# Two-panel 12 kV gas-insulated switchgear

## Who needs it
Utilities and plants whose switchrooms are damp, dusty and short of floor. They bring in one cable and feed another through a circuit breaker. The product is a breaker panel and a cable riser panel, joined by busbars.

## Ratings
- 12 kV, 1250 A, 50 Hz; 25 kA for 4 s, 63 kA peak
- Withstand 42 kV for a minute, 75 kV impulse
- Indoors, -5 to 40 °C

## Goals
- No fluorinated gas
- The outgoing cable can be switched, isolated and earthed here
- With the station supply dead, staff can still do all this by hand, with 250 N at most
- The switches can't be worked in a dangerous order. A cable room opens only with its cable earthed, and the cable stays earthed while it is open
- Gas from an internal arc leaves away from the person in front (IEC 62271-200)
- Drives, gauges and cables are serviced from the front, without gas work
- More panels can be added at either end

## Limits
- The pair: 1,800 mm wide, 2,600 high, 1,700 deep, 1,800 kg
- Enclosure IP3X

## It must fit
- Three single-core 630 mm² cables per panel, from a trench below, on interface C of EN 50181
- Station earth on a 40 mm bar end, DIN 43673
- 110 V DC and 230 V AC supplies
- Instruments of IEC 61554, 22 mm push buttons, IEC 60715 rails
- The incoming cable is earthed at its far end, which sends a pilot contact

## Volume and making
- 200 pairs a year
- We are a switchgear works with sheet metal, welding, machining, coating, moulding, winding, assembly and high-voltage test. Suppliers offer castings, forgings, pressings, extrusions, heat treatment, plating, ceramics and electronics.

## Design

## What 12 kV and 63 kA ask for

I take 125 mm as the least gap between bare live metal and anything else, for 75 kV in a gas no better than air. Phases stand 210 mm apart. With bars 60 mm wide, that leaves 150 mm between phases.

This sets the width. From the middle of the tank: 210 to the outer phase, 30 to its bar's edge, 127 to the wall. The tank is 734 mm wide inside and the panel pitch 800 mm.

Neighbouring bars push each other with 2·10⁻⁷ × 63,000² / 0.21 = 3.8 kN per metre. Bars therefore need posts, bushings or sockets along their way.

## Choices that shape the panels

| Choice | Taken | Other way | Why it loses |
|---|---|---|---|
| Gas | Dry nitrogen, 0.2 bar over air | Nitrogen at 1 bar | The riser's 570 x 1700 lid opening would bear 97 kN instead of 19 |
| Tank wall | 3 and 4 mm stainless with ribs | Plain plate | 660 mm between the sides at 0.7 bar needs 9 mm (0.07 × 660² / (2 × 9²) = 188 MPa). Two tanks of 7 m² then weigh 1,000 kg, over half the allowance |
| Disconnector | Contact sliding along its axis | Swinging blade | A 160 mm blade passes 20 mm under the live bar above, or 70 mm over the deck below |
| Earthing the cable | Through the breaker | Separate switch at the cable | It would have to close onto a fault, with a fast drive of its own |
| Breaker drive | Charged spring | Magnetic actuator | It can't close with the supply dead |

The breaker's tank has two gas rooms: busbars and disconnector above, breaker below. A leak in one leaves the other filled. Each of the three gas rooms in the pair has a bursting disc that opens at 0.7 bar.

## One contact for bus, isolated and earth

A silvered copper piston slides inside a fixed middle contact. Rearward it enters the bus contact, forward the earth contact. Gaps are 130 mm and engagement 30 mm, so the piston is 130 + 2 × 30 = 190 mm long and travels 320 mm.

Three PEI spindles of 5 mm pitch drive the pistons. Five gears of 42 teeth, module 2.5, have a pitch diameter of 105 mm, half the phase pitch. They stand in one row, and the two between the phases take motor and hand crank. At 240 rpm the pistons move 20 mm/s.

## Breaking in vacuum, closing by spring

The arc stays in a vacuum interrupter, so the nitrogen stays clean. Contacts open 10.3 mm, and their springs compress a further 4 mm on closing. Each spring presses with 2,200 N.

The closing spring falls from 2,180 to 740 N over 50 mm: 73 J. Contact and opening springs take 42 J of that.

Its torque stays under 1,700 N × 25 mm = 43 N m. The motor gives 17 N m through 20:60 teeth, 51 N m before losses. By hand, a lever pushes a 24-tooth ratchet one tooth a stroke, for twelve strokes.

## Locks that don't rely on memory

- The closed breaker puts a tongue into the gate over the hand crank's square.
- An open gate, or a disconnector between positions, blocks the closing latch.
- The gate selects isolating or earthing; the crank stops at isolated in between.
- A solenoid frees the feeder's cable door only when the cable is earthed. The open door then drops a slide that locks the trip latch.

## Letting an arc out

Tank discs of 250 mm bore vent through the roof flap or into the trench. Each cable room vents through about 930 cm² of windows in the front tank stand, covered by a thin flap.

At 1 bar the cable door bears 0.768 × 0.605 m × 100 kPa = 46 kN. Three ribs are to carry this to both posts, through claws on one side and a locking bar on the other. Whether they can isn't shown: each bends with 46 kN × 0.75 m / (3 × 8) = 1.4 kN m, 980 MPa in its 5 x 42 mm alone. The skin's share must be worked out, or the ribs thickened. Hinges and locks are spared.

## Materials and processes at 200 pairs

Most sheet pieces run to a few hundred a year, too few for press tools. Insulators repeat: twelve bus sockets a pair are 2,400 a year, which pays for moulds.

| Pieces | Material | Process | What it asks of the shape |
|---|---|---|---|
| Frame | Galvanised DX51D, mostly 2 mm | Laser, brake, rivets | Holes beside bends drilled after folding |
| Doors, covers | DC01 | Laser, brake, powder | Caps welded in before coating |
| Tanks | Stainless 304 | Laser, brake, weld, paint | Seats machined in 12 mm flanges |
| Gland plates | Aluminium 5052 | Laser | Split along the cables; steel round one core would heat |
| Bushings, sockets, posts, poles | Cast epoxy | Gelled under pressure | Round ribs, inserts without sharp edges |
| Couplers, plugs | Silicone | Injected | Cones 1 mm over their sockets |
| Bars | Copper ETP, 60 x 10 and 80 x 10 | Cut, bend, drill | Black to radiate, laps unpainted |
| Disconnector contacts | Copper ETP | Turn, mill, silver | Rounded mouths |
| Closing cam, latches, ratchet | 16MnCr5 | Cut, harden, grind or wire-cut | Rounded inside corners |
| Drive side plates | S235, 8 mm | Laser, brake, ream | Shaft seats reamed after folding |

Bought: cable plugs, arresters, relay and meters, motors, coils, bursting discs, gauges and their valves, bearings, freewheel, hinges and locks.

## From tank to pair

1. Weld and paint the tanks. Braze the interrupters and cast the poles. Neither the works nor its suppliers list vacuum brazing: a contractor must be found.
2. Fit bushings, disconnector module, breaker module and bars through the tank's openings.
3. Close the lids. Evacuate and fill the tank inside a chamber that is pumped down with it, so its walls never bear a vacuum.
4. Set the tank on its stands and rivet the frame round it.
5. Fit cable room and controls.
6. Stick the rubber strip round the breaker panel's right side, push the riser panel onto the three busbar couplers and bolt the panels together.
7. Fit end and rear covers, hang the doors, wire and test.

## Against the brief

| Target | Verdict |
|---|---|
| 1250 A, 40 °C | To be tested. Bars carry 2.1 A/mm², and 2.7 beside the riser's post holes. 1,150 W leave through 14 m² of tank wall. At -5 °C the gas keeps 1.2 × 268 / 293 - 1 = 0.1 bar over air; drives and seals need a cold test |
| 25 kA for 4 s, 63 kA peak | To be tested. The thinnest earth strap, 200 mm², takes 0.87 × 25 kA at 109 A/mm². IEC 62271-200 allows 125 for 3 s, so 108 for 4 s: the strap must grow from 5 to 6 mm |
| 42 and 75 kV | To be tested |
| No fluorinated gas | Met: nitrogen |
| Switch, isolate, earth | Drawn, with gaps of 10.3 mm in the breaker and 130 mm in the disconnector. Breaking 25 kA and making 63 kA to be tested |
| By hand, 250 N | To be measured. Charging: 43 N m / 40 mm × 22 / 171 = 140 N, about 160 with friction. The crank's clutch slips at 6 N m / 0.1 m = 60 N |
| Safe order, cable rooms | Met for the feeder while its upper earth strap is on; taking that off isn't locked yet. Missed for the riser: its door opens only on the far end's contact, but nothing here keeps that end earthed while the door is open. To be worked out with the far end's owner before release: a trapped key that comes free only when the earthing switch there is locked closed, and that stays caught in this door's lock while the door is open. The model has neither lock |
| Arc away from the front | To be tested |
| Front service | Met. Each gauge is screwed into a valve that closes as the gauge comes out; straight in the gas block, changing it would let the gas out |
| More panels | Met, but with gas work: the end covers, their pressed-in standoffs and the busbar plugs come off, and the bolts of the plugs' cap also hold that tank's sockets |
| Size | Met: 1,636 wide over screw heads, 2,310 high, 1,503 deep with the button guards open |
| 1,800 kg | Met on paper. First estimate 1,400 kg; the pieces as drawn add up to about 1,600. To be weighed |
| IP3X | Met: the rear vents are 2.4 mm wide, under the 2.5 mm of the test rod. The 6 mm joint between the panels leads to open holes in their walls, so a 5 mm rubber strip runs round it and leaves 1 mm. The end covers stand 1.5 mm apart in front of the walls' windows, and hang on screws, as hooks would need open slots above them. The roof's side flanges run to its rear corners and leave 2 mm there |
| Cables, earth, supplies, instruments | Met: cone C, 40 mm earth bar, 110 V and 230 V devices, 22.5 mm button holes, and meter cutouts of IEC 61554, 68 x 68 and 45 x 45. That standard is for measuring instruments; the relay, 114 x 182, and the indicators, 82 x 43, have cutouts of their own |

Weak spots that stay open:
- When a disc opens, tank corners and rib ends begin to yield. An arc may reach 1.5 bar, and the walls 110 × 1.5 / 0.41 = 400 MPa: they need more ribs, unless a plastic sum shows that nothing tears.
- The PEI spindles end in pistons that may reach 105 °C, an estimate for the heat test to settle.
- With 110 V gone, the cable doors stay locked. The buyer must be asked whether to add a hand release for earthed cables.
- Long sheets need their cut edges brushed before coating, an extra step to set up.
- The upper earth strap comes off before a module is drawn, and the feeder cable's earth with it. That cable must first be earthed elsewhere. Nothing here enforces it: the strap still needs a lock, or the cable a second earth.

design.py (build123d, millimetres) builds the pieces and their assembly, and ends with product, the parts list, where each made piece names the folder of its shop programs. Part 1 of 9:

FILE: design.py
"""Gas-insulated switchgear, 12 kV, 1250 A, 25 kA: a circuit breaker panel (left) and a cable riser panel (right)."""

import math
from collections import defaultdict
from contextlib import contextmanager
from functools import cache, partial

from build123d import *


RIGHT, LEFT, BACK, FRONT, UP, DOWN = (1, 0, 0), (-1, 0, 0), (0, 1, 0), (0, -1, 0), (0, 0, 1), (0, 0, -1)
SIDES = (-1, 1)
CUT = Mode.SUBTRACT


def polar(radius, angle, centre=(0, 0)):
    return centre[0] + radius * math.cos(math.radians(angle)), centre[1] + radius * math.sin(math.radians(angle))


def swung(point, angle, centre=(0, 0)):
    """A point of a lever, turned by angle and set on its pivot."""
    return polar(point[1], angle + 90, polar(point[0], angle, centre))


def heading(a, b):
    return math.degrees(math.atan2(b[1] - a[1], b[0] - a[0]))


# Standard parts: across flats or head diameter, and height
HEX_HEAD = {6: (10, 4), 8: (13, 5.3), 10: (16, 6.4), 12: (18, 7.5), 16: (24, 10)}
CAP_HEAD = {3: (5.5, 3), 4: (7, 4), 5: (8.5, 5), 12: (18, 12), 16: (24, 16)}
ROUND_HEAD = {3: (5.7, 1.65), 4: (7.6, 2.2), 5: (9.5, 2.75), 6: (10.5, 3.3)}
HEX_KEY = {3: 2.5, 4: 3, 5: 4, 6: 5, 12: 10, 16: 14}
NUT = {4: (7, 3.2), 8: (13, 6.8), 10: (16, 8.4), 12: (18, 10.8), 16: (24, 14.8)}
FLANGE_NUT, THIN_NUT_H = (26, 12), 6  # M12
WASHER = {8: (8.4, 16, 1.6), 12: (13, 24, 2.5)}
CONICAL_WASHER, WIDE_WASHER = {10: 23, 12: 27, 16: 30}, (22, 2)
RIVET_HOLE, CLINCH_HOLE, PILOT_HOLE, SCREW_HOLE = 5.1, 8.7, 3.8, 5.5
STANDOFF = {3: 4.2, 4: 7.1, 6: CLINCH_HOLE}
E_CLIP = {6: (12, 0.7), 8: (16, 1)}
COARSE_PITCH = {3: 0.5, 4: 0.7, 5: 0.8, 6: 1, 8: 1.25, 10: 1.5, 12: 1.75, 16: 2}
DOWEL_GRIP = 0.03  # a hole that holds a dowel is reamed so much under its size
SLIP_FIT, RUN_FIT, LOOSE_FIT, PRESS_FIT, BUSH_FIT, END_PLAY = 0.03, 0.05, 0.1, 0.03, 0.04, 0.2  # off a shaft, or onto it
BUSH_SEAT, BUSH_BORE, CROSS_PIN_HOLE, KEY_W, KEYWAY_W, KEY_FLOOR, KEYWAY_TOP = 18, 12, 5 - DOWEL_GRIP, 6, 6.05, 6.5, 12.8
DRILL_POINT = 0.3  # the height of a 118 degree point, in diameters

# Frame. x counts from the middle of a panel, y back from the face of its posts, z from the floor.
PANEL_PITCH, FRAME_H = 800, 2250
DEPTH = 1400
BREAKER_X, RISER_X = -PANEL_PITCH / 2, PANEL_PITCH / 2
SHEET, HALF, POST_X, POST_LIP, POST_BEND, FOLD = 2, 397, 328, 40, 3, 40
INSIDE, RAIL_HALF = HALF - SHEET, POST_X - 2
EDGE_BREAK = 0.3  # the cut edges of walls, covers and doors are brushed to this radius before folding and coating; drawn square
CABLE_ROOF_Z, CONTROL_FLOOR_Z = 643, 1830
CONTROL_WALL_Y, INNER_COVER_Y = 405, 40
HEADER_TOP, HEADER_Y, HEADER_LIP = 2310, -32, 17
HEADER_SCREWS = [(x, 35) for x in (-300, 300)]
END_COVERS, END_COVER_D = [(18, 662), (663.5, 1448.5), (1450, 2235)], 17.5  # no 2.5 mm rod passes between them to the walls' windows
END_SCREW_Y, END_SCREW_IN, COVER_SHEET = (70, DEPTH - 70), 150, 1.5
END_SCREWS = [(y, z) for z0, z1 in END_COVERS for z in (z0 + END_SCREW_IN, z1 - END_SCREW_IN) for y in END_SCREW_Y]
JOINT_SEAL_W, JOINT_SEAL_T, JOINT_SEAL_IN = 12, 5, 6  # in the joint between the panels, so far inside its edges
PANEL_BOLTS = [(y, z) for z in (560, 2135) for y in END_SCREW_Y]
WALL_WINDOW, WALL_WINDOW_Y, WALL_WINDOW_Z = (760, 680), 905, (720, 1520)  # beside the tank, to let its heat out
REAR_COVER_H, REAR_COVER_Z = 1082, (583, 1667)
REAR_SCREWS = [(s * 375, z) for s in SIDES for z in (-320, 320)]
INNER_SCREWS = [(s * 250, 22) for s in SIDES]
ANCHORS = [(s * 340, y) for s in SIDES for y in (100, 1300)]
WIRE_X, WIRE_Y, WIRE_HOLE = -340, 330, 60  # the control wiring runs up the left side
GLAND_W, GLAND_FRONT_W, GLAND_Y, GLAND_LAP = 776, 600, (76, 397), 24  # split along the cables
GLAND_STUDS = [(0, GLAND_Y[0] + GLAND_LAP / 2), (0, GLAND_Y[1] - GLAND_LAP / 2)]
FLAP, FLAP_SCREWS, FLOOR_VENT = (500, 440), [(x, 650) for x in (-200, 200)], 640
ARC_VENT_X, ARC_VENT_Z = [(-355, -205), (-145, 145), (205, 355)], [(14, 74), (126, 224)]
ARC_FLAP_T, ARC_FLAP_HALF, ARC_FLAP_Z, ARC_FLAP_RIVETS = 0.5, 367, (9, 252), [(s * 220, 240) for s in SIDES]

# Doors
DOOR_HALF, DOOR_Y, DOOR_GAP, CROWN_HALF, CROWN_RISE, DOOR_SWING = 384, -25, 2, 305, 20, 120
CROWN_Y = DOOR_Y - CROWN_RISE
DOOR_Z = {"lower": (10, 615), "middle": (632, 1840), "upper": (1860, 2240)}
HINGE_Z = {"lower": (100, 520), "middle": (722, 1235, 1748), "upper": (1920, 2180)}
LOCK_Z = {door: (z[0], z[-1]) for door, z in HINGE_Z.items()}
HINGE_X, HINGE_Y, HINGE_H, KNUCKLE_D, KNUCKLE_H = -386, -31, 55, 11.6, 28
HINGE_SCREW_Z, DOOR_LEAF_X, FRAME_LEAF_X = 17, -370, -388.5
POST_HINGE_HOLES = [(FRAME_LEAF_X, z + s * HINGE_SCREW_Z) for row in HINGE_Z.values() for z in row for s in SIDES]
LOCK_X, DEVICE_HOLE = 363, 22.5
HANDLE_X, HANDLE_Y, HANDLE_Z, HANDLE_SCREW_Z = 361, -37, 1250, (1276, 1190)
HANDLE_SWING, FINGER_R = 50, 16.5
FINGER = polar(FINGER_R, HANDLE_SWING / 2)
LATCH_DROP = 2 * FINGER[1]
LATCH_ENDS, LATCH_W, LATCH_T, HOOK_Z, HOOK_X, GUIDE_SLOT, GUIDE_NUT_FLATS = (830, 1635), 22, 3, (900, 1550), 343, 8.3, 12
DOOR_SEAL_W, DOOR_SEAL_T, SEAL_RAMP = 6, 3, 1.5  # ramps on tongues and hooks draw a door onto its seal
BOLT_X, BOLT_Y, BOLT_LIFT, SOLENOID_W, SOLENOID_L, STRIKER_Z = 280, 75, 12, 30, 60, 574  # the cable door's interlock
SOLENOID_SCREWS = [(0, -9), (0, 9)]
DOOR_RIB_Z, DOOR_RIB_T, RIB_SLOT_H, BARB_X, BARB_L = (175, 310, 445), 5, 10, (341, 364, 375.5), 14  # a barb's back, throat and tip
CLAW_T, CLAW_H, CLAW_X, CLAW_TIP, CLAW_Y, CLAW_SLOT_W = 4, 90, -374.5, -391, 6.5, 19
SLOT_X = DOOR_HALF - DOOR_SEAL_W  # the posts' slots end inside the door's seal
LOCKING_BAR_X, LOCKING_DROP, LOCKING_PINS, TONGUE_W = (365, 391), 12, [(372, 150), (372, 420)], 16
WINDOW_W, WINDOWS = 354, {"Upper": (1638, 132), "Lower": (959, 350)}  # middle and height
PANE, PANE_LAP, PANE_R, PANE_RAIL_T = 5, 18, 10, 1  # slid into rails and bedded in sealant behind the door, so that a blast presses them onto it
PORT_X, PORT_Z, PORT_HOLE = -255, (1757, 1315), 50
RATING_PLATE, RATING_Z, CIRCUIT_PLATE, CIRCUIT_Z, PLATE_RIVET_IN, PLATE_RIVET_HOLE = (110, 75), 1479, (110, 170), 1277, 5, 3.3
STRIP_HALF, STRIP_H = 249, 48
COLUMNS = [-229 + 58.5 * k for k in range(9)]
LAMP_Z, BUTTON_Z, INDICATOR_Z, METER_Z = 1969, 1904, 2043, 2152
METER_X = (6, 107, 208)
CUTOUTS = {"Protection relay": (114, 182), "Ammeter": (68, 68), "Voltage indicator": (82, 43), "Fault indicator": (82, 43),
           "Humidity controller": (45, 45), "Control switch": (36, 36), "Trip link": (10, 30)}
DEVICE_DEPTH = {"Protection relay": 150, "Ammeter": 50, "Voltage indicator": 70, "Fault indicator": 70, "Humidity controller": 75,
                "Control switch": 60, "Trip link": 25, "lamp": 45, "button": 50, "Selector": 50}
BREAKER_INSTRUMENTS = [("Protection relay", -150, 2109), *[("Ammeter", x, METER_Z) for x in METER_X],
                       ("Voltage indicator", 0, INDICATOR_Z), ("Fault indicator", 109, INDICATOR_Z), ("Humidity controller", 209, INDICATOR_Z),
                       ("Trip link", COLUMNS[7], LAMP_Z), ("Trip link", COLUMNS[8], LAMP_Z), ("Control switch", COLUMNS[7], BUTTON_Z), ("Trip link", COLUMNS[8], BUTTON_Z)]
RISER_INSTRUMENTS = [("Voltage indicator", -109, INDICATOR_Z), ("Fault indicator", 0, INDICATOR_Z), ("Humidity controller", 100, INDICATOR_Z)]
ROUND_DEVICES = [*[(f"{colour} lamp", x, LAMP_Z) for colour, x in zip(["Amber"] + ["Green", "Red"] * 3, COLUMNS)], ("Selector", COLUMNS[0], BUTTON_Z),
                 *[(f"{colour} button", x, BUTTON_Z) for colour, x in zip(["Red", "Green"] * 3, COLUMNS[1:])]]
LEGEND_Z = {METER_Z: 2105, INDICATOR_Z: 2010, LAMP_Z: 1943, BUTTON_Z: 1873}

# Tanks
TANK_INSIDE, WALL_HALF, TANK_Y0, TANK_Y1, TANK_Z0, TANK_Z1, TANK_CORNER = 367, 330, 450, 1250, 300, 2200, 32
TANK_WALL, TANK_SIDE, TANK_DECK, TANK_PLATE = 3, 4, 4, 5  # front and back; the sides with their round corners; floor, partition and top; lids
TANK_Y, TANK_D, TANK_H, TANK_HALF = (TANK_Y0 + TANK_Y1) / 2, TANK_Y1 - TANK_Y0, TANK_Z1 - TANK_Z0, TANK_INSIDE + TANK_SIDE
FLANGE, FRAME_RIM, FRAME_BOLT_IN, FRAME_BOLT_PITCH, CORD, CORD_IN, OPENING_R = 12, 40, 27, 160, 5, 11, 20
CORD_GROOVE, CORD_GROOVE_W, MODULE_BORE, ALIGNING_HOLE, SLING_HOLE = 4, 6.6, 36, 12, 20
OPENING_W, MODULE_H, LID_H, RISER_LID_H = 570, 180, 660, 1700
LID_Z, RISER_LID_Z = (770, 1805), 1290
PLATE_BACK, PLATE_FRONT = TANK_Y0 - FLANGE, TANK_Y0 - 2 * FLANGE  # the faces of both module plates
RING_D, RING_BORE, RING_SEAL, RING_CORD, RING_GROOVE, RING_GROOVE_W = 150, 92, 98, 4, 3.1, 5.4
RING_BOLTS = [polar(64, 90 + 120 * k) for k in range(3)]
VENT_D, VENT_BORE, VENT_SEAL, FOIL_T, FOIL_RISE, VENT_BOLTS = 310, 250, 256, 0.4, 11, [polar(144, 45 + 90 * k) for k in range(4)]
# Walls and ribs bend with 110 MPa in the hottest service, the corners with 165. When a disc opens, at 190 MPa, only corners and rib ends begin to yield.
RIB_W, RIB_T, RIB_H, RIB_BEND, LID_RIB_L, FRONT_RIB_L, SIDE_RIB_H, SIDE_RIB_L = 130, 2, 40, 4, 600, 665, 22, 725
SIDE_RIB_Z = {"Breaker": (560, 830, 1100, 1630, 1860), "Riser": (520, 790, 1060, 1330, 1600, 1860)}
FRONT_RIB_Z = {"Breaker": (715, 1255, 1940), "Riser": (715, 1050, 1380, 1710, 1940)}
BACK_RIB_Z, LID_RIBS, RISER_LID_RIBS, PARTITION_RIB_Y = 1290, (-120, 120), (-560, -280, 0, 280, 560), (575, 880)
BEAM_Y, BEAM_H, BEAM_LEG, LUG_W, LUG_H, LUG_EYE = 175, 44, (14, 60), 90, 106, (28, 72)  # a leg's width and length; the eye's size and height
LUG_X = TANK_HALF - LUG_W / 2
STAND_SHEET, STAND_FOLD, STAND_BOLT_IN, STAND_RIVET_Z = 3, 60, 35, (90, 230)
SKID_X, SKID_W, SKID_H, SKID_THREAD = 175, 20, 40, 20  # two skids stiffen the floor, and the two lifting beams the top
STAND_H = TANK_Z0 - SKID_H
PIPE_RISE, PIPE_D, PIPE_BORE, PIPE_HOLE, PIPE_THREAD, GAS_PITCH, GAS_THREAD = 33, 16, 10, 14, 14, 1.5, 13
GAUGE_Y, GAUGE_VALVE_L, GAUGE_THREAD = 75, 30, 12
GAS_BLOCK_Y, GAS_BLOCK, GAS_WAY, FILLER_DROP = GAUGE_Y + GAUGE_VALVE_L, 30, 17, 28  # the way is drilled so far behind the block's face
GAS_BOLT_RISE, GAS_BRACKET_T, GAS_BRACKET_H = 52, 3, 32
GAS_LITRES = {"Breaker": (600, 440), "Riser": (1070,)}  # dry nitrogen at 0.2 bar over the air, filled in the leak-test chamber, which is evacuated with the tank
POCKET, POCKET_RISE = (300, 80, 34), 8  # the desiccant of each gas room: wide, high, deep; above the sill of its lid
HOT_BAR, BURST_BAR = 0.41, 0.7  # the same gas at full load in a room at 40 C; where a disc opens
PIPE_L = TANK_Y0 - GAS_BLOCK_Y - GAS_BLOCK + 10

# Main circuit
POLE_PITCH = 210
PHASES = {"A": -POLE_PITCH, "B": 0, "C": POLE_PITCH}
CABLE_Z, POLE_Z, SWITCH_Z, BUS_Z = 480, 1040, 1630, 2010
BAR_T, BAR_W, BAR_BEND, BUS_W, BUS_HALF, PALM, LAP_PITCH = 10, 60, 15, 80, 240, 12, 30
BAR_CORNER, M12_CLEAR, M16_CLEAR, COLLAR_SINK = 10, 13.5, 17.5, 20
WELD_COLLAR, STUD_HOLE = {10: (11.5, 3), 12: (13.5, 4)}, {10: 12, 12: 14}  # of a stud ISO 13918 RD, and the hole that clears it
BUS_Y = {phase: TANK_Y + x for phase, x in PHASES.items()}  # the sockets' axes
LAP_Y = {phase: y + PALM / 2 + BAR_T for phase, y in BUS_Y.items()}  # the busbars' rear faces
CROSSING_Z, FEEDER_STEP_Z, FEEDER_SLANT, RISER_POST_Z = 1815, 760, 30, FRONT_RIB_Z["Riser"][2]
SOCKET_X, SOCKET_MOUTH, SOCKET_TIP, SOCKET_DEPTH, SOCKET_END, SOCKET_ROD = TANK_HALF + FLANGE, 72, 56, 65, -137, 50
SOCKET_FLOOR, COUPLER_COLLAR = FLANGE - SOCKET_DEPTH, PANEL_PITCH / 2 - SOCKET_X - FLANGE
SOCKET_LAP = POLE_PITCH - SOCKET_X
PALM_ROOT = SOCKET_LAP + BAR_W / 2 + 5
STEM_D, PISTON_D, BAND_W, BAND_T, CONTACT_PLAY = 30, 44, 12, 0.75, 0.3
FINGER_RING_D, FINGER_T, CONTACT_FLOAT = 56, 0.5, 1.5  # bus and earth contacts follow a piston that is so far off their axis
CONE_FOOT, CONE_L, CABLE_ROD_D = 109, 90, 32  # outer cone C of EN 50181, from the bushing's seat
BAR_THREAD = 29  # the depth of every M16 terminal
SCREEN_D, SCREEN_T, SCREEN_Z, TAP_W, TAP_END = 66, 0.8, (-22, 48), 6.3, (-85, -5)
CABLE_Y, ARRESTER_Y, CABLE_D, CABLE_HOLE, CLEAT_Z, CLEAT_BACK = 224, 84, 45, 80, 150, 38
CT_EAR, CT_REACH, CT_FINGER_W, CT_THREAD = 100, 70, 28, 16
EARTH_Z, EARTH_W, EARTH_T, EARTH_STUD_X = 100, 40, 8, (-360, 360)
STRAP_T, UPPER_STRAP_T, STRAP_X, STRAP_STEP_Z, STRAP_LAP_Z = 5, EARTH_T, EARTH_STUD_X[1] - 40, (160, 595), FRONT_RIB_Z["Breaker"][0]
STRAP_PAD = (50, RIB_W - 2 * (RIB_BEND + RIB_T), 5)
STRAP_Y = TANK_Y0 - RIB_H - STRAP_PAD[2]  # the face of the pads
STRAP_LAP_Y = STRAP_Y - UPPER_STRAP_T
EARTH_BOLT_AT, EARTH_BOLT_D, EARTH_BOLT_SEAL, EARTH_BOLT_STUD, EARTH_BOLT_THREAD = (262, -62), 30, 26, 29, 20
EARTH_BOLT_COLLAR, EARTH_BOLT_FLANGE, EARTH_BOLT_FLOAT = PLATE_FRONT - STRAP_Y, (60, 13), 1.5
RING_LEAD_IN, RING_LEAD_ANGLE = 2.5, 18  # where the bolt's O-ring enters the plate, after ISO 3601-2
EARTH_BOLT_MOUTH = EARTH_BOLT_D + 2 * RING_LEAD_IN * math.tan(math.radians(RING_LEAD_ANGLE))
EARTH_DOWEL, EARTH_DOWEL_SEAT, EARTH_DOWEL_HOLE = (0, -23), 6, (8.5, 8)
UPPER_STRAP_ENDS = [(STRAP_X, STRAP_LAP_Z), (EARTH_BOLT_AT[0], SWITCH_Z + EARTH_BOLT_AT[1])]
STRAP_SLANT, STRAP_CLAMP_Z = heading(*UPPER_STRAP_ENDS), FRONT_RIB_Z["Breaker"][1]
STRAP_SPAN = (STRAP_CLAMP_Z - STRAP_LAP_Z) / math.sin(math.radians(STRAP_SLANT))
STRAP_STUDS = [polar(along, STRAP_SLANT, UPPER_STRAP_ENDS[0]) for along in (0, STRAP_SPAN)]
EARTH_BAR_HOLES = [(x, 0) for x in (*EARTH_STUD_X, -STRAP_X, STRAP_X)]
EARTH_LINK_HOLES = [(s * (PANEL_PITCH / 2 - EARTH_STUD_X[1]), 0) for s in SIDES]
HEATER_Z, HEATER_SCREWS, PROBE_AT, SENSOR_Z = 270, [(-80, 0), (80, 0)], (200, 330), 250
BAFFLE_Z, BAFFLE_X = (225, TANK_Z0 + 10, CABLE_ROOF_Z), (334, INSIDE - 1)
INSERT_D, INSERT_L, INSERT_THREAD, POST_STUD, PUSHROD_STUD = 24, 34, 23, (16, 11.5), (12, 18)

# Three-position disconnector
CONTACT_D, CONTACT_FLAT, ENGAGE, ISOLATING_GAP, FOOT_H = 64, 27, 30, 130, 30
PISTON_L, SWITCH_STEP = ISOLATING_GAP + 2 * ENGAGE, ISOLATING_GAP + ENGAGE
EARTH_MOUTH, BRIDGE_T, EARTH_STUD_Z = 500, 5, 48
MIDDLE_Y = EARTH_MOUTH + ISOLATING_GAP + PISTON_L / 2
BUS_MOUTH, BUS_POST_Y = MIDDLE_Y + PISTON_L / 2 + ISOLATING_GAP, 1004
PISTON_Y, BAND_IN, KEY_PIN_Y = BUS_MOUTH + ENGAGE - PISTON_L, 4, 72
POST_H, POST_CORE = LAP_Y["A"] - TANK_Y0 - TANK_WALL - FLANGE, 70
PARTITION_Z = SWITCH_Z - CONTACT_FLAT - POST_H - FLANGE  # the floor of the upper gas room
THROUGH_ROD_D, THROUGH_Z0, THROUGH_Z1 = 40, 1265, SWITCH_Z - CONTACT_FLAT - FOOT_H
SPINDLE_D, SPINDLE_PITCH, SPINDLE_Y, SPINDLE_L, SHAFT_D, THRUST_T, SPIGOT_D, SPIGOT_L = 24, 5, 466, 358, 20, 2, 18, 20
SEAL_HOUSING_L, SEAL_Z, SEAL_BORE, BEARING_SEAT, BEARING_W = 30, (2, 10), 20.5, 41.99, 12
THRUST_SEAT, THRUST_SEAT_L = 24, 10
PILLAR_D, PILLAR_L, PILLAR_THREAD = 20, 70, 18
GEAR_MODULE, GEAR_TEETH, GEAR_FACE, GEAR_L, GEAR_PIN, BACKLASH = 2.5, 42, (2, 16), 36, 28, 0.15
GEAR_Y, GEAR_PLATE_Y, GEAR_PLATE_T = PLATE_FRONT - SEAL_HOUSING_L, PLATE_FRONT - PILLAR_L, 4
SWITCH_PILLARS = [(s * 205, t * 75) for s in SIDES for t in SIDES]
CRANK_X, SWITCH_MOTOR_X, CRANK_D, CRANK_PITCH, CRANK_Y0, CRANK_THREAD = -POLE_PITCH / 2, POLE_PITCH / 2, 16, 2, 84, 178
CRANK_SQUARE, CRANK_SQUARE_L, CRANK_JOURNAL_L, SHROUD_D, SHROUD_BORE, SHROUD_L, HAND_CRANK_D = 10, 11, 30, 28, 20, 18, 28
SWITCH_FASCIA_Y, SWITCH_FASCIA_T, SWITCH_SHELF_Z, SHELF_FIXINGS = 100, 3, 1690, [(-60, 80), (150, 80)]
VANE_X, VANE_Y, VANE_Z, VANE_R, VANE_H, NOTCH_W, NOTCH_SLOPE = 83, 260, 1680, 135, 68, 5, 35
TRAVELLER_STEP = SWITCH_STEP / SPINDLE_PITCH * CRANK_PITCH
TRAVELLER_RUN_IN = 15  # it starts so far forward while the crank screws the spindles into their nuts, as the module goes home
VANE_SWING = math.degrees(math.atan2(TRAVELLER_STEP, VANE_X - CRANK_X))
LIMIT_SCREWS, LIMIT_REACH, LIMIT_PRESS, LIMIT_TOUCH, LIMIT_SETTING = [(-9, -5), (9, 5)], 15, 2.4, 1.6, 1.5  # a leaf switches 1.2 in
LEAF_T, GATE_PRESS, LEAF_BOWED = 0.2, 2, 1.05
LIMIT_SWITCHES = [(CRANK_X - 4 - LIMIT_REACH + LIMIT_TOUCH, VANE_Y + k * TRAVELLER_STEP) for k in (-1, 0, 1)]
MOTOR_SCREWS, MOTOR_BORE = [polar(20, 45 + 90 * k) for k in range(4)], 12.02

# Breaker poles, along y with the contacts closed
POLE_STUDS, POLE_FLANGE, POLE_END = [(s * 55, t * 55) for s in SIDES for t in SIDES], 18, 870
PUSHROD_Y, STEM_Y, TERMINAL_Y, TERMINAL_W, TERMINAL_R, TERMINAL_TOP, TERMINAL_FOOT = 455, 600, 640, 50, 4, 85, -35
BOTTLE_Y, BOTTLE_D, BOTTLE_BORE, BOTTLE_CAP, CERAMIC_L, SHIELD_RING_T, CAP_BORE = 670, 88, 76, 4, 85, 2, 36
TOUCH_Y = BOTTLE_Y + BOTTLE_CAP + CERAMIC_L + SHIELD_RING_T / 2
BOTTLE_END, FIXED_END, CAP_HUB, CAP_RIM, SHIELD_T, TIP_SEAT, STEM_THREAD = 2 * TOUCH_Y - BOTTLE_Y, 880, 68, 1, 1.5, (20, 1.5), 22
TIP_D, TIP_T, BELLOWS_D, BELLOWS_L, BELLOWS_FREE = 58, 6, (50, 38), 50, 47
FIXED_STEM_D, VAPOUR_SHIELD_D, SHIELD_COLLAR, CUP_CORNER = 40, 72, 6, 3
BELLOWS_CUP, END_CUP = (56, 16, STEM_D + 0.5), (60, 16, FIXED_STEM_D + 0.5)  # inside, depth, hole
STEM_GROOVE, STEM_GROOVE_L, CUSHION_T = (6, 3), 102, 2.5  # wide and deep, for the two ribs of the guide

# Breaker fascia
FASCIA_Y, FASCIA_HALF, FASCIA_Z0, FASCIA_Z1 = 10, 123, 790, 1205
FLAG_X, PUSH_Z, CHARGED_Z, COUNTER_Z, TRIP_X, CLOSE_X, LEVER_X, LEVER_SLOT_Z = -79, 1069, 999, 921, -20, 25, 66, (819, 1031)
FASCIA_SCREWS = [(0, 804), (-35, 1192), (35, 1192)]

# Spring drive: places are (y, z), angles turn about +x from +y
CHEEK_X, CHEEK_T, CHEEK_Y, CHEEK_Z, CHEEK_SEAT, CHEEK_SLING = 44, 8, 47, (795, 1200), 25.96, (365, 1115)
CHEEK_OUT, SHOULDER_X = CHEEK_X + CHEEK_T, CHEEK_X - END_PLAY
CHEEK_STUDS = [(s * 85, t * 65) for s in SIDES for t in SIDES]
BUTTON_PLATE_T, BUTTON_PLATE_SCREW_Z = 3, (850, 1160)
BUTTON_PLATE_SCREWS = [(s * (CHEEK_X + CHEEK_T / 2), z) for s in SIDES for z in BUTTON_PLATE_SCREW_Z]
MAIN_AT, CAM_AT, CLOSE_AT = (173, POLE_Z), (125, 975), (93, 1025)
CRANK_R, LINK_L, LINK_PIN, CLOSED_ANGLE, MAIN_SWING, WIPE = 30, 60, 12, -12, 38, 4
OVERTRAVEL, STOP_ANGLE = 1.5, 3  # the cam lifts the main shaft so far past the trip latch; its stop lies further still
ROLLER_ARM, LATCH_ARM, LATCH_ANGLE, LATCH_L, ROLLER_R = polar(45, -56), 50, 70, 100, 12
LATCH_ROLLER_AT = polar(LATCH_ARM, LATCH_ANGLE, MAIN_AT)
TRIP_AT = polar(LATCH_L, LATCH_ANGLE + 90, LATCH_ROLLER_AT)
LATCH_FACE, LATCH_BITE, LATCH_SOLE, LATCH_BACK, LATCH_ROOT, LATCH_LIFT, SPACER_D = LATCH_L + ROLLER_R + RUN_FIT, 6, 16, 23, 2, 11, 18
SPACERS = [(75, 820), swung((LATCH_L + 5, LATCH_BACK + SPACER_D / 2), LATCH_ANGLE - 90 + LATCH_LIFT, TRIP_AT)]  # the upper one stops the trip latch
DAMPER_D, DAMPER_PITCH, DAMPER_L, DAMPER_NOSE, DAMPER_STROKE, DAMPED_WAY, DAMPER_ANGLE = 14, 1.5, 78, 17, 12, 11.5, -51  # it meets the latch roller's pin
DAMPER_AT = polar(4 + DAMPER_NOSE - DAMPED_WAY, DAMPER_ANGLE, polar(LATCH_ARM, LATCH_ANGLE - MAIN_SWING, MAIN_AT))
DAMPER_BAR_AT, DAMPER_BAR_D = polar(66, DAMPER_ANGLE, DAMPER_AT), 24
CHEEK_BOLTS = [*SPACERS, DAMPER_BAR_AT]


def toggle_reach(angle):
    """From the main shaft to the crossbar's pin."""
    along, across = polar(CRANK_R, angle)
    return along + math.sqrt(LINK_L**2 - across**2)


CRANK_PIN_AT, CROSS_PIN_AT = polar(CRANK_R, CLOSED_ANGLE, MAIN_AT), (MAIN_AT[0] + toggle_reach(CLOSED_ANGLE), POLE_Z)
STROKE = toggle_reach(CLOSED_ANGLE) - toggle_reach(CLOSED_ANGLE - MAIN_SWING)
CONTACT_GAP = STROKE - WIPE
OVERRUN = toggle_reach(CLOSED_ANGLE + STOP_ANGLE) - toggle_reach(CLOSED_ANGLE)
CROSSBAR_Y, CROSSBAR_T, CROSSBAR_H, GUIDE_X, BUFFER_L = 295, 25, 50, 135, 10
CROSSBAR_BACK, CONTACT_SPRING_L, SEAT_T, SEAT_L, GUIDE_D, GUIDE_SEAT, ROD_THREAD = CROSSBAR_Y + CROSSBAR_T, 55, 5, 15, 16, 20, 18
BUFFER_Y = CROSSBAR_Y - STROKE - BUFFER_L
GUIDE_PLAY, GUIDE_SPIGOT, ROD_HOLE, WIPE_SETTING, ROD_FLATS, ROD_FLATS_Y = 0.3, (12, 10), 17, 3, 13, (335, 349)
LEVER_IN, LINK_IN, LUG_IN, PART_T = 8, 19, 29.5, 10  # the inner faces of levers, links and lugs, from the middle
LUG_T, LUG_SEAT = 12, 20
CAM_LOW, CAM_HIGH = 36, math.dist(swung(ROLLER_ARM, OVERTRAVEL, MAIN_AT), CAM_AT) - ROLLER_R
CAM_RISE, CAM_DROP = (45, 155), 180  # the dwell between them gives the trip latch time to fall in and settle
WHEEL_MODULE, WHEEL_TEETH, WHEEL_T, PINION_TEETH, MOTOR_ANGLE = 2, 60, 12, 20, -110
MOTOR_AT = polar(WHEEL_MODULE * (WHEEL_TEETH + PINION_TEETH) / 2, MOTOR_ANGLE, CAM_AT)
COIL_SPRINGS = {"contact": (42, 7, 4, 70.5), "opening": (38, 5, 11, 153), "closing": (64, 9, 14, 237),
                "return": (7, 0.7, 29, 33), "latch": (7, 1.2, 21, 36), "lever": (9, 1.1, 62, 84), "blocking": (7, 0.9, 22, 33), "button": (15, 1, 6, 32)}  # outside, wire, active coils, free length
SPRING_CRANK_R, SPRING_ANGLE, PAST_CENTRE, CLOSING_SPRING_X, HOOK_GROOVE = 25, -15, 8, 115, 1.5
ANCHOR_AT, SPRING_PIN_AT = polar(258, SPRING_ANGLE, CAM_AT), polar(SPRING_CRANK_R, SPRING_ANGLE + 180 - PAST_CENTRE, CAM_AT)
SPRING_PIN_D, ANCHOR_D, TRIP_JOURNAL, TRIP_SEAT, LATCH_BORE, PAWL_BORE, PAWL_SEAT, PAWL_JOURNAL = 14, 20, 12, 16, 10, 10, 8, 9
TRIP_BEARING_D, TRIP_BEARING_SEAT, NEEDLE_W, ROLLER_W = 16, 15.96, 10, 15
HARD_R, WHEEL_RELIEF = 0.5, 2  # inside corners of hardened pieces
HOOK_HOLE, BUTTON_BORE, FLAG_THREAD, CHEEK_THREAD, CAM_T, TOOTH_R = 2.5, 8, 10, 12, 12, 34.5
CAM_TOOLING, TOOLING_HOLE, BUTTON_SOCKET, PINION_FACE = [(0, -23), (0, 23)], 6.6, 10, (0.5 - CHEEK_X, 14.5 - CHEEK_X)
THIMBLE_D, THIMBLE_ROOT, THIMBLE_GROOVE_R, THIMBLE_BORE, THIMBLE_W = 32, 25, 5, 16, 20
ANCHOR_HOOK, PIN_HOOK = ((d + COIL_SPRINGS["closing"][1]) / 2 for d in (ANCHOR_D - 2 * HOOK_GROOVE, THIMBLE_ROOT))  # from each pin's axis to the wire behind it
CLOSING_SPRING_L = ANCHOR_HOOK + math.dist(ANCHOR_AT, SPRING_PIN_AT) + PIN_HOOK
RATCHET_X, RATCHET_T, RATCHET_TEETH, RATCHET_TIP, RATCHET_ROOT, LEVER_SWING = 54.5, 8, 24, 42, 37, 40
PAWL_PIVOT, PAWL_REACH, PAWL_HOOK, HOLDING_PAWL = (0, 54), 45, (-19, 60), -105
TAIL_Y = TRIP_AT[0] - 5  # where the buttons meet the latches
EAR_L, EAR_W, EAR_HOLE, HOOK_SAG, POST_D, POST_NECK = 7, 3, 3.75, 0.8, 5, 3.5  # a hook's wire lies its sag behind the bridge that it holds
EAR_HOOK, POST_HOOK = EAR_HOLE + HOOK_HOLE / 2 - HOOK_SAG, (POST_NECK + COIL_SPRINGS["return"][1]) / 2
RETURN_SPRING_L = TAIL_Y - EAR_HOOK - (CHEEK_Y - BUTTON_PLATE_T - HOOK_SAG)
PAWL_ANCHOR = (PAWL_HOOK[0], PAWL_HOOK[1] + EAR_HOOK + RETURN_SPRING_L - POST_HOOK)
LEVER_AT, LEVER_T, LEVER_BORE, LEVER_JOURNAL, LEVER_SEAT, LEVER_BUSH_L = (64, 1000), 6, 20, 16, 14, 20
# From the charging lever's pivot: the corners of its grip, its pawl's pin, and the horn and the heel that meet its stops
LEVER_TOP, LEVER_TIP = (FASCIA_Y + 2 - LEVER_AT[0], 20), (-22 - LEVER_AT[0], LEVER_SLOT_Z[0] + 10 - LEVER_AT[1])
LEVER_KNEE, GRIP_T, GRIP_W, GRIP_BEND = (LEVER_TOP[0], -30), 3, 16, 10
HORN_ANGLE, HORN_L, HORN_W, LEVER_HEEL = 102, 70, 16, (-6, -55)
LEVER_CRANK = polar(22, HORN_ANGLE)
DRIVE_PAWL_AT, DRIVE_PAWL_EAR, DRIVE_TOOTH, LOST_MOTION = swung(LEVER_CRANK, 0, LEVER_AT), (-12, 6), 105, 0.3  # at rest its nose lies so much of a pitch behind a tooth
DRIVE_PAWL_HOOK = polar(EAR_HOOK, 90, swung(DRIVE_PAWL_EAR, 0, DRIVE_PAWL_AT))
DRIVE_PAWL_ANCHOR = polar(RETURN_SPRING_L - POST_HOOK, 78, DRIVE_PAWL_HOOK)
LEVER_STOPS = [swung((LEVER_HEEL[0] + 4, LEVER_HEEL[1]), 0, LEVER_AT), swung((HORN_L, -HORN_W / 2 - 4), HORN_ANGLE - LEVER_SWING, LEVER_AT)]
LEVER_POST, LEVER_ANCHOR, LEVER_SPRING_X = (-30, -27), (-8, -130), LEVER_X + 9  # the ends of its return spring
BUTTON_STROKE, COIL_STROKE, COIL_SCREWS = 7, 5, (-12, -38)
TRIP_LATCH_X, CLOSE_LATCH_X = -LINK_IN - PART_T / 2, CLOSE_X
TRIP_COIL_Z, CLOSE_COIL_Z, TRIP_SPRING_Z, CLOSE_SPRING_Z = TRIP_AT[1] + 11, CLOSE_AT[1] - 11, 1095, 1050
AUX_X, AUX_SHAFT_D = CLOSING_SPRING_X + COIL_SPRINGS["closing"][0] / 2 + 10, 14  # the auxiliary switch stands beyond the closing spring
MAIN_END, MAIN_TIP, AUX_SLOT, CAM_END, CUT_OFF_X, FLAG_HUB_D, FLAG_HUB_L = -64, AUX_X + 9, (4, 6), -98, -58.5, 32, 9.5
LONG_KEY, SHORT_KEY, FLYWHEEL_D, FLYWHEEL_T, FLYWHEEL_HUB = 36, 25, 160, 30, 34
CAM_KEYS = {"crank": (68, SHORT_KEY), "flywheel": (-73, LONG_KEY)}  # middle and length
CAM_D, CAM_KEY, CAM_KEY_X, CAM_KEY_FLOOR, CAM_KEYWAY = 30, (45, 8, 7), 12.5, 11, (36.6, 8.05)  # two keys of DIN 6885, opposite each other
CAM_BEARING_D, CAM_BEARING_W, HOUSING_SEAT, HOUSING_X = 37, 12, 45, CHEEK_X - 2
INTERLOCK_PIN = polar(65, 170)
INTERLOCK_DIP, INTERLOCK_LIFT = (swung(INTERLOCK_PIN, turn)[1] - INTERLOCK_PIN[1] for turn in (STOP_ANGLE, -MAIN_SWING))
INTERLOCK_GUIDES, SLIDE_T, SLIDE_PLAY = [(138, 1120), (138, 1180)], 3, 0.15
INTERLOCK_X, INTERLOCK_TONGUE_Z, TONGUE_Y = -CHEEK_OUT - SLIDE_PLAY - SLIDE_T / 2, 1580, SWITCH_FASCIA_Y - 5
BLOCK_X, BLOCK_Y, BLOCK_W, BLOCK_DROP, BLOCK_JOG_Z = CHEEK_X - SLIDE_PLAY - SLIDE_T / 2, 123, 24, 6, (1300, 1370)  # the bar that blocks the closing latch
CLOSE_TAIL_W, CLOSE_TAIL_L, BLOCK_PIN_Z, BLOCK_PIN_D, BLOCK_POST_Z, POST_REACH = 9, 52, (1135, 1185), 10, 1098, 12
BLOCK_SPRING_X, BLOCK_TONGUE_Z, TONGUE_H = CHEEK_X - SLIDE_PLAY - POST_REACH, 1548, 12
VANE_FEELER_SCREWS, VANE_FEELER_SETTING, VANE_PAD_R = [(BLOCK_Y, 1240), (BLOCK_Y, 1270)], 5, 122
GATE_X, GATE_Z, GATE_TRAVEL, GATE_FREE, GATE_RAMP = (-160, 125), (1548, 1590), 36, 12, 30  # the gate over the hand crank's square
GATE_GUIDES, GATE_PIN, GATE_KNOB, GUIDE_PIN_SEAT = [(-112, 1562), (55, 1570)], (5, 1582), (CRANK_X, 1625), 6  # one port for the crank, and the knob on its lid
GATE_LID_Y = SWITCH_FASCIA_Y - SHROUD_L - 1 - SLIDE_T / 2
STOP_Z, STOP_T, STOP_LANE, STOP_PLAY, STOP_TAB_W, STOP_TAB_X = SWITCH_Z - 17, 6, 20, 0.3, 10, (-168, -34)
STOP_COLLAR_D, STOP_COLLAR_Y = 32, (160, 166)
GATE_SWITCH = (GATE_PIN[0], GATE_PIN[1] + 4 + LIMIT_REACH - GATE_PRESS)
TRIP_LOCK_W, TRIP_LOCK_DROP, TRIP_LOCK_GAP, FEELER_SCREWS = 24, 12, 0.6, [(TRIP_X, 760), (TRIP_X, 780)]
TRIP_PEG = (9, -54)  # from the trip latch's pivot
TRIP_LOCK_GUIDES, DOOR_TAB_X, DOOR_TAB_Z = [(65, 858), (133, TRIP_AT[1] + TRIP_PEG[1])], -1, (846, 882)
DOOR_SWITCH = (DOOR_TAB_X + LIMIT_REACH - GATE_PRESS, DOOR_TAB_Z[1] - 4)
FEELER_Y = CHEEK_Y + SLIDE_PLAY + 1.5 * SLIDE_T
CUT_OFF_D, CUT_OFF_T, CUT_OFF_NOTCH = 110, 8, (-8, 14, 4)  # the notch: from, to, deep
CUT_OFF_AT = (CAM_AT[0], CAM_AT[1] - CUT_OFF_D / 2 - LIMIT_REACH + LIMIT_PRESS)
AUX_SCREWS, FLAG_SCREWS, OPEN_FLAG_SCREW = [(0, -28), (0, 28)], [(0, -5), (0, 5)], (-36, 1039)
AUX_DECKS, AUX_POST, AUX_TURN, AUX_PILLAR_FLATS, AUX_PILLAR_THREAD = range(22, 90, 14), 21, 70, 13, 10
AUX_PILLARS = [swung(p, AUX_TURN, MAIN_AT) for p in AUX_SCREWS]  # in a line along the closing spring
BOARD_AT, BOARD, BOARD_R, BOARD_HOLE, BOARD_X = (305, 955), (120, 80, 1.6), 3, 3.2, -CHEEK_X - 16
BOARD_SCREWS, PAD_PITCH = [(s * 54, t * 34) for s in SIDES for t in SIDES], 5.08
CONTROL_PADS = [(53, (5 - k) * PAD_PITCH) for k in range(11)]  # three auxiliary contacts, the two commands and their feed, the supply
LOAD_PADS = [(u - k * PAD_PITCH, -33) for u, poles in ((42, 6), (-30, 4)) for k in range(poles)]  # the counter and both coils; cut-off switch and motor

# Control room
DIN_Z, DUCT_Z, DUCT_PITCH, RAIL_L, RAIL_RIVET_X = (2140, 1950), 2040, 25, 650, (-300, 300)


# ---------------------------------------------------------------- Features that many pieces share


def block(x0, x1, y0, y1, z0, z1, mode=Mode.ADD):
    with Locations(((x0 + x1) / 2, (y0 + y1) / 2, (z0 + z1) / 2)):
        Box(abs(x1 - x0), abs(y1 - y0), abs(z1 - z0), mode=mode)


def prism(sketch, z0, z1, plane=Plane.XY, mode=Mode.ADD):
    """A sketch extruded from z0 to z1 along the plane's normal."""
    extrude(plane.offset(z0) * sketch, amount=z1 - z0, dir=plane.z_dir, mode=mode)


def circles(d, points=((0, 0),)):
    with BuildSketch() as sketch:
        with Locations(*points):
            Circle(d / 2)
    return sketch.sketch


def rectangles(w, h, r=0, points=((0, 0),), turn=0):
    with BuildSketch() as sketch:
        with Locations(*points):
            if r:
                RectangleRounded(w, h, r, rotation=turn)
            else:
                Rectangle(w, h, rotation=turn)
    return sketch.sketch


def slot(a, b, width):
    with BuildSketch() as sketch:
        with Locations(((a[0] + b[0]) / 2, (a[1] + b[1]) / 2)):
            SlotCenterToCenter(math.dist(a, b), width, rotation=heading(a, b))
    return sketch.sketch


def hexagon(flats):
    with BuildSketch() as sketch:
        RegularPolygon(flats / 2, 6, major_radius=False)
    return sketch.sketch


def outline(*corners):
    """A polygon of (u, v), or (u, v, radius) where the corner is round."""
    with BuildSketch() as sketch:
        with BuildLine():
            Polyline(*[c[:2] for c in corners], close=True)
        make_face()
        for u, v, radius in (c for c in corners if any(c[2:])):
            fillet(sketch.vertices().sort_by_distance((u, v, 0))[0], radius)
    return sketch.sketch


def folded(line, t, r=None):
    """The section of a sheet t thick, bent along this centre line with the inside radius r."""
    r, points = r or t, [Vector(*p) for p in line]
    ways = [(b - a).normalized() for a, b in zip(points, points[1:])]
    faces = {1: [], -1: []}
    for point, before, after in zip(points, ways[:1] + ways, ways + ways[-1:]):
        mitre = Vector(-before.Y - after.Y, before.X + after.X) * (t / 2 / (1 + before.dot(after)))
        bend = before.cross(after).Z
        for side, corners in faces.items():
            corner = point + mitre * side
            corners.append((corner.X, corner.Y, r if bend * side > 0 else r + t) if abs(bend) > 1e-9 else (corner.X, corner.Y))
    return outline(*faces[-1], *faces[1][::-1])


def flange(way, at, height, start, end, t, r=None):
    """A flange bent up from a sheet that lies on z = 0. Its outside faces that way, at this x or y, and it runs from start to end."""
    r, sign = r or t, way[0] + way[1]
    section = folded([(at - sign * (r + t + 1), t / 2), (at - sign * t / 2, t / 2), (at - sign * t / 2, height)], t, r)
    if way[0]:
        prism(section, -end, -start, Plane.XZ)
    else:
        prism(section, start, end, Plane.YZ)


def tray(x0, x1, y0, y1, height, t, along_x=None, along_y=None):
    """A sheet on z = 0 with four flanges bent up; along_x and along_y shorten them."""
    block(x0 + 2 * t, x1 - 2 * t, y0 + 2 * t, y1 - 2 * t, 0, t)
    for way, at in ((FRONT, y0), (BACK, y1)):
        flange(way, at, height, *(along_x or (x0 + 2 * t, x1 - 2 * t)), t)
    for way, at in ((LEFT, x0), (RIGHT, x1)):
        flange(way, at, height, *(along_y or (y0 + 2 * t, y1 - 2 * t)), t)


def rod(d, z0, z1, points=((0, 0),), plane=Plane.XY):
    prism(circles(d, points), z0, z1, plane)


def holes(d, z0, z1, points=((0, 0),), plane=Plane.XY):
    prism(circles(d, points), z0, z1, plane, CUT)


def turned(*corners, mode=Mode.ADD):
    """A profile of (diameter, z) or (diameter, z, corner radius), revolved about z."""
    revolve(Plane.XZ * outline(*[(c[0] / 2, *c[1:]) for c in corners]), Axis.Z, mode=mode)


def steps(z0, *lengths, edge=0.5):
    """A stepped shaft from z0: (diameter, the z where it ends) for each step, with chamfered ends."""
    corners, z = [], z0
    for d, end in lengths:
        corners, z = corners + [(d, z), (d, end)], end
    first, last = lengths[0][0], lengths[-1][0]
    turned((0, z0), (first - 2 * edge, z0), (first, z0 + edge), *corners[1:-1], (last, z - edge), (last - 2 * edge, z), (0, z))


def neck(d, z0, z1, corner=0):
    """A groove turned down to d."""
    turned((d, z0, corner), (3 * d, z0), (3 * d, z1), (d, z1, corner), mode=CUT)


def wheel_relief(d, shoulder, way):
    """Where the grinding wheel runs out; it is rounded, so that no crack starts there in the quench."""
    neck(d - 2 * HARD_R, shoulder, shoulder + way * WHEEL_RELIEF, HARD_R)


def thread_relief(d, shoulder, way):
    """After DIN 76; the thread lies that way (1 or -1) from its shoulder."""
    neck(round(d - 1.5 * COARSE_PITCH[d], 1), shoulder, shoulder + way * 2 * COARSE_PITCH[d])


def lead_in(d, z, way, length=2):
    """A cone of 15 degrees where a shaft of d begins, to pass a seal or enter a press fit."""
    tip = d - 2 * length * math.tan(math.radians(15))
    turned((tip, z), (d + 1, z), (d + 1, z + way * length), (d, z + way * length), mode=CUT)


def chamfered_bore(d, z0, z1, edge=0.5):
    """A hole on the axis, chamfered at both ends."""
    turned((0, z0), (d + 2 * edge, z0), (d, z0 + edge), (d, z1 - edge), (d + 2 * edge, z1), (0, z1), mode=CUT)


def blind_bore(d, floor, mouth, edge=0.5):
    """A bore with a flat floor, and a chamfer at its mouth above."""
    turned((0, floor), (d, floor), (d, mouth - edge), (d + 2 * edge, mouth), (0, mouth), mode=CUT)

def blended(radius, *shapes):
    """Sketches joined into one, with every inside corner rounded."""
    with BuildSketch() as sketch:
        add(list(shapes))
        face = sketch.face()
        fillet([v for v in face.vertices() if sum(face.is_inside(polar(0.1, angle, (v.X, v.Y))) for angle in range(5, 360, 10)) > 19], radius)
    return sketch.sketch


def core_size(d, pitch=None):
    """The tap drill, to the next tenth."""
    return round(d - (pitch or COARSE_PITCH[d]), 1)


def blind_hole(at, way, *lengths):
    """Drilled from a point along a way: (diameter, depth) for each step, and the drill's point under the last."""
    corners, depth = [(0, 0)], 0
    for d, end in lengths:
        corners, depth = corners + [(d / 2, depth), (d / 2, end)], end
    section = Plane(at, z_dir=way).location * (Plane.XZ * outline(*corners, (0, depth + DRILL_POINT * d)))
    revolve(section, Axis(at, way), mode=CUT)


def blind_thread(d, depth, at, way, pitch=None):
    """Tapped so deep, and drilled two pitches deeper."""
    blind_hole(at, way, (d, depth), (core_size(d, pitch), depth + 2 * (pitch or COARSE_PITCH[d])))


def dowel_seat(d, depth, at, way):
    """Reamed so deep; the drill goes a little further."""
    blind_hole(at, way, (d - DOWEL_GRIP, depth), (d - 0.2, depth + 0.5))


def sheds(core, tip, z0, pitch, count):
    """The corners of a row of round, drafted ribs on an insulator."""
    return [c for z in (z0 + k * pitch for k in range(count)) for c in ((core, z - 8), (tip + 8, z, 3), (core, z + 8))]


def keyed_bore(z0, z1):
    """The bore of a hub on the cam shaft, for a 6 x 6 key of DIN 6885."""
    holes(SHAFT_D, z0, z1)
    prism(rectangles(KEYWAY_TOP, KEYWAY_W, points=[(KEYWAY_TOP / 2, 0)]), z0, z1, mode=CUT)


def band_groove(d, z0, plane=Plane.XY):
    holes(d + 2 * BAND_T, z0, z0 + BAND_W, plane=plane)


def involute_gear(module, teeth):
    """Teeth of 20 degrees, the first on +x."""
    pitch, pressure = module * teeth / 2, math.radians(20)
    base, root, tip = pitch * math.cos(pressure), pitch - 1.25 * module, pitch + module
    start = max(base, root)

    def half_angle(r):
        a = math.acos(min(1, base / r))
        return math.degrees((math.pi * module / 2 - BACKLASH) / (2 * pitch) + math.tan(pressure) - pressure - math.tan(a) + a)

    radii = [start + (tip - start) * k / 4 for k in range(5)]
    with BuildSketch() as sketch:
        with BuildLine():
            for middle in (360 * k / teeth for k in range(teeth)):
                for s in SIDES:
                    Spline(*[polar(r, middle + s * half_angle(r)) for r in radii])
                    if root < start:
                        Line(polar(root, middle + s * half_angle(start)), polar(start, middle + s * half_angle(start)))
                ThreePointArc(*[polar(tip, middle + s * half_angle(tip)) for s in (-1, 0, 1)])
                ThreePointArc(*[polar(root, middle + a) for a in (half_angle(start), 180 / teeth, 360 / teeth - half_angle(start))])
        make_face()
    return sketch.sketch


def moved_by(points, u, v):
    return [(a + u, b + v) for a, b in points]


def corners_of(w, h):
    return [(s * w / 2, t * h / 2) for s in SIDES for t in SIDES]


def phase_row(v=0):
    return [(x, v) for x in PHASES.values()]


def tube(outer, inner, length):
    with BuildPart() as piece:
        rod(outer, 0, length)
        holes(inner, 0, length)
    return piece.part


def bush(outer, inner, length, edge=0.5):
    """A turned tube, chamfered inside and out."""
    end = [(inner, edge), (inner + 2 * edge, 0), (outer - 2 * edge, 0), (outer, edge)]
    with BuildPart() as piece:
        turned(*end, *[(d, length - z) for d, z in end[::-1]])
    return piece.part


def coil_spring(name, fitted_length):
    outside, wire, *_ = COIL_SPRINGS[name]
    return tube(outside, outside - 2 * wire, fitted_length)


def hooked_spring(name, length):
    """A tension spring; its length counts between the middles of its hooks' wires."""
    outside, wire, *_ = COIL_SPRINGS[name]
    r = (outside - wire) / 2
    with BuildPart() as spring:
        with Locations((0, 0, 2 * r - wire / 2)):
            add(coil_spring(name, length - 4 * r + wire))
        for end, inward in ((0, r), (length, -r)):
            with BuildLine(Plane.XZ) as hook:
                Line((r, end + 2 * inward), (r, end + inward))
                ThreePointArc((r, end + inward), (0, end), (-r, end + inward))
            sweep(Pos(r, 0, end + 2 * inward) * circles(0.98 * wire), hook.wire())
        extrude(circles(2 * outside), length, mode=Mode.INTERSECT)  # crowns of the hooks
    return spring.part


def ear(root, way):
    """A lug for a return spring's hook, on the edge of a flat part."""
    return rectangles(2 * EAR_L - 4, EAR_W, points=[polar(2, way, root)], turn=way)


def ear_hole(root, way, t):
    holes(HOOK_HOLE, -EAR_W, EAR_W, plane=Plane((*polar(EAR_HOLE, way, root), t / 2), z_dir=(*polar(1, way + 90), 0)))


def plate(w, h, t, r=0, hole=0, points=()):
    with BuildPart() as piece:
        prism(rectangles(w, h, r), 0, t)
        if hole:
            holes(hole, 0, t, points)
    return piece.part


# ---------------------------------------------------------------- Frame and covers

DECK_RIVET_IN, DECK_RIVET_Y, SHELF_RIVET_Y, CONTROL_RIVET_Z = 26, (110, 400, 560, 1290), (110, 400), (1910, 2170)
CABLE_ROOF_RIVET_Y = (*SHELF_RIVET_Y, 255)
RAIL_Y, RAIL_RIVET_Z = CABLE_Y + CLEAT_BACK, 15
WALL_RIVETS = [*[(y, z) for y in DECK_RIVET_Y for z in (DECK_RIVET_IN, FRAME_H - DECK_RIVET_IN)],
               *[(y, CABLE_ROOF_Z - DECK_RIVET_IN) for y in CABLE_ROOF_RIVET_Y], *[(y, CONTROL_FLOOR_Z + DECK_RIVET_IN) for y in SHELF_RIVET_Y],
               *[(CONTROL_WALL_Y - FOLD / 2, z) for z in CONTROL_RIVET_Z], *[(RAIL_Y + FOLD / 2, CLEAT_Z + s * RAIL_RIVET_Z) for s in SIDES]]
STAND_RIVETS = [(y, z) for y in (TANK_Y0 + STAND_BOLT_IN, TANK_Y1 - STAND_BOLT_IN) for z in STAND_RIVET_Z]


def wall_holes(y0, y1):
    for d, points in ((RIVET_HOLE, WALL_RIVETS + STAND_RIVETS), (CLINCH_HOLE, END_SCREWS), (9, PANEL_BOLTS)):
        holes(d, -HALF, HALF, [p for p in points if y0 < p[0] < y1], Plane.YZ)


def front_wall(side):
    """The side of the three front rooms; its folded edge is the door post."""
    lip, web = side * (POST_X + SHEET / 2), side * (HALF - SHEET / 2)
    prism(folded([(lip, POST_LIP), (lip, SHEET / 2), (web, SHEET / 2), (web, TANK_Y0)], SHEET, POST_BEND), 0, FRAME_H)
    wall_holes(0, TANK_Y0)
    block(-HALF, HALF, TANK_Y0 - 45, TANK_Y0, EARTH_Z - 25, EARTH_Z + 25, CUT)  # for the earth link
    holes(WIRE_HOLE, -HALF, HALF, [(WIRE_Y, DUCT_Z)], Plane.YZ)


@cache
def make_hinge_wall():
    with BuildPart() as wall:
        front_wall(-1)
        holes(4.5, -SHEET, 0, POST_HINGE_HOLES, Plane.XZ)
        prism(rectangles(CLAW_SLOT_W, CLAW_H + 8, 3, [(CLAW_SLOT_W / 2 - SLOT_X, z) for z in DOOR_RIB_Z]), -SHEET, 0, Plane.XZ, CUT)
    return wall.part


@cache
def make_lock_wall():
    with BuildPart() as wall:
        front_wall(1)
        prism(rectangles(22, 44, 4, [(LOCK_X, z - 8) for row in LOCK_Z.values() for z in row]), -SHEET, 0, Plane.XZ, CUT)
        prism(rectangles(8, 46, 2, [(HOOK_X + 1.5, z - 3) for z in HOOK_Z]), -SHEET, 0, Plane.XZ, CUT)
        throat = SLOT_X - BARB_X[0] + 2
        prism(rectangles(throat, RIB_SLOT_H, 2, [(SLOT_X - throat / 2, z) for z in DOOR_RIB_Z]), -SHEET, 0, Plane.XZ, CUT)
        for x, z in LOCKING_PINS:
            prism(slot((x, z + 2), (x, z - LOCKING_DROP + SLIDE_PLAY), GUIDE_SLOT), -SHEET, 0, Plane.XZ, CUT)
    return wall.part
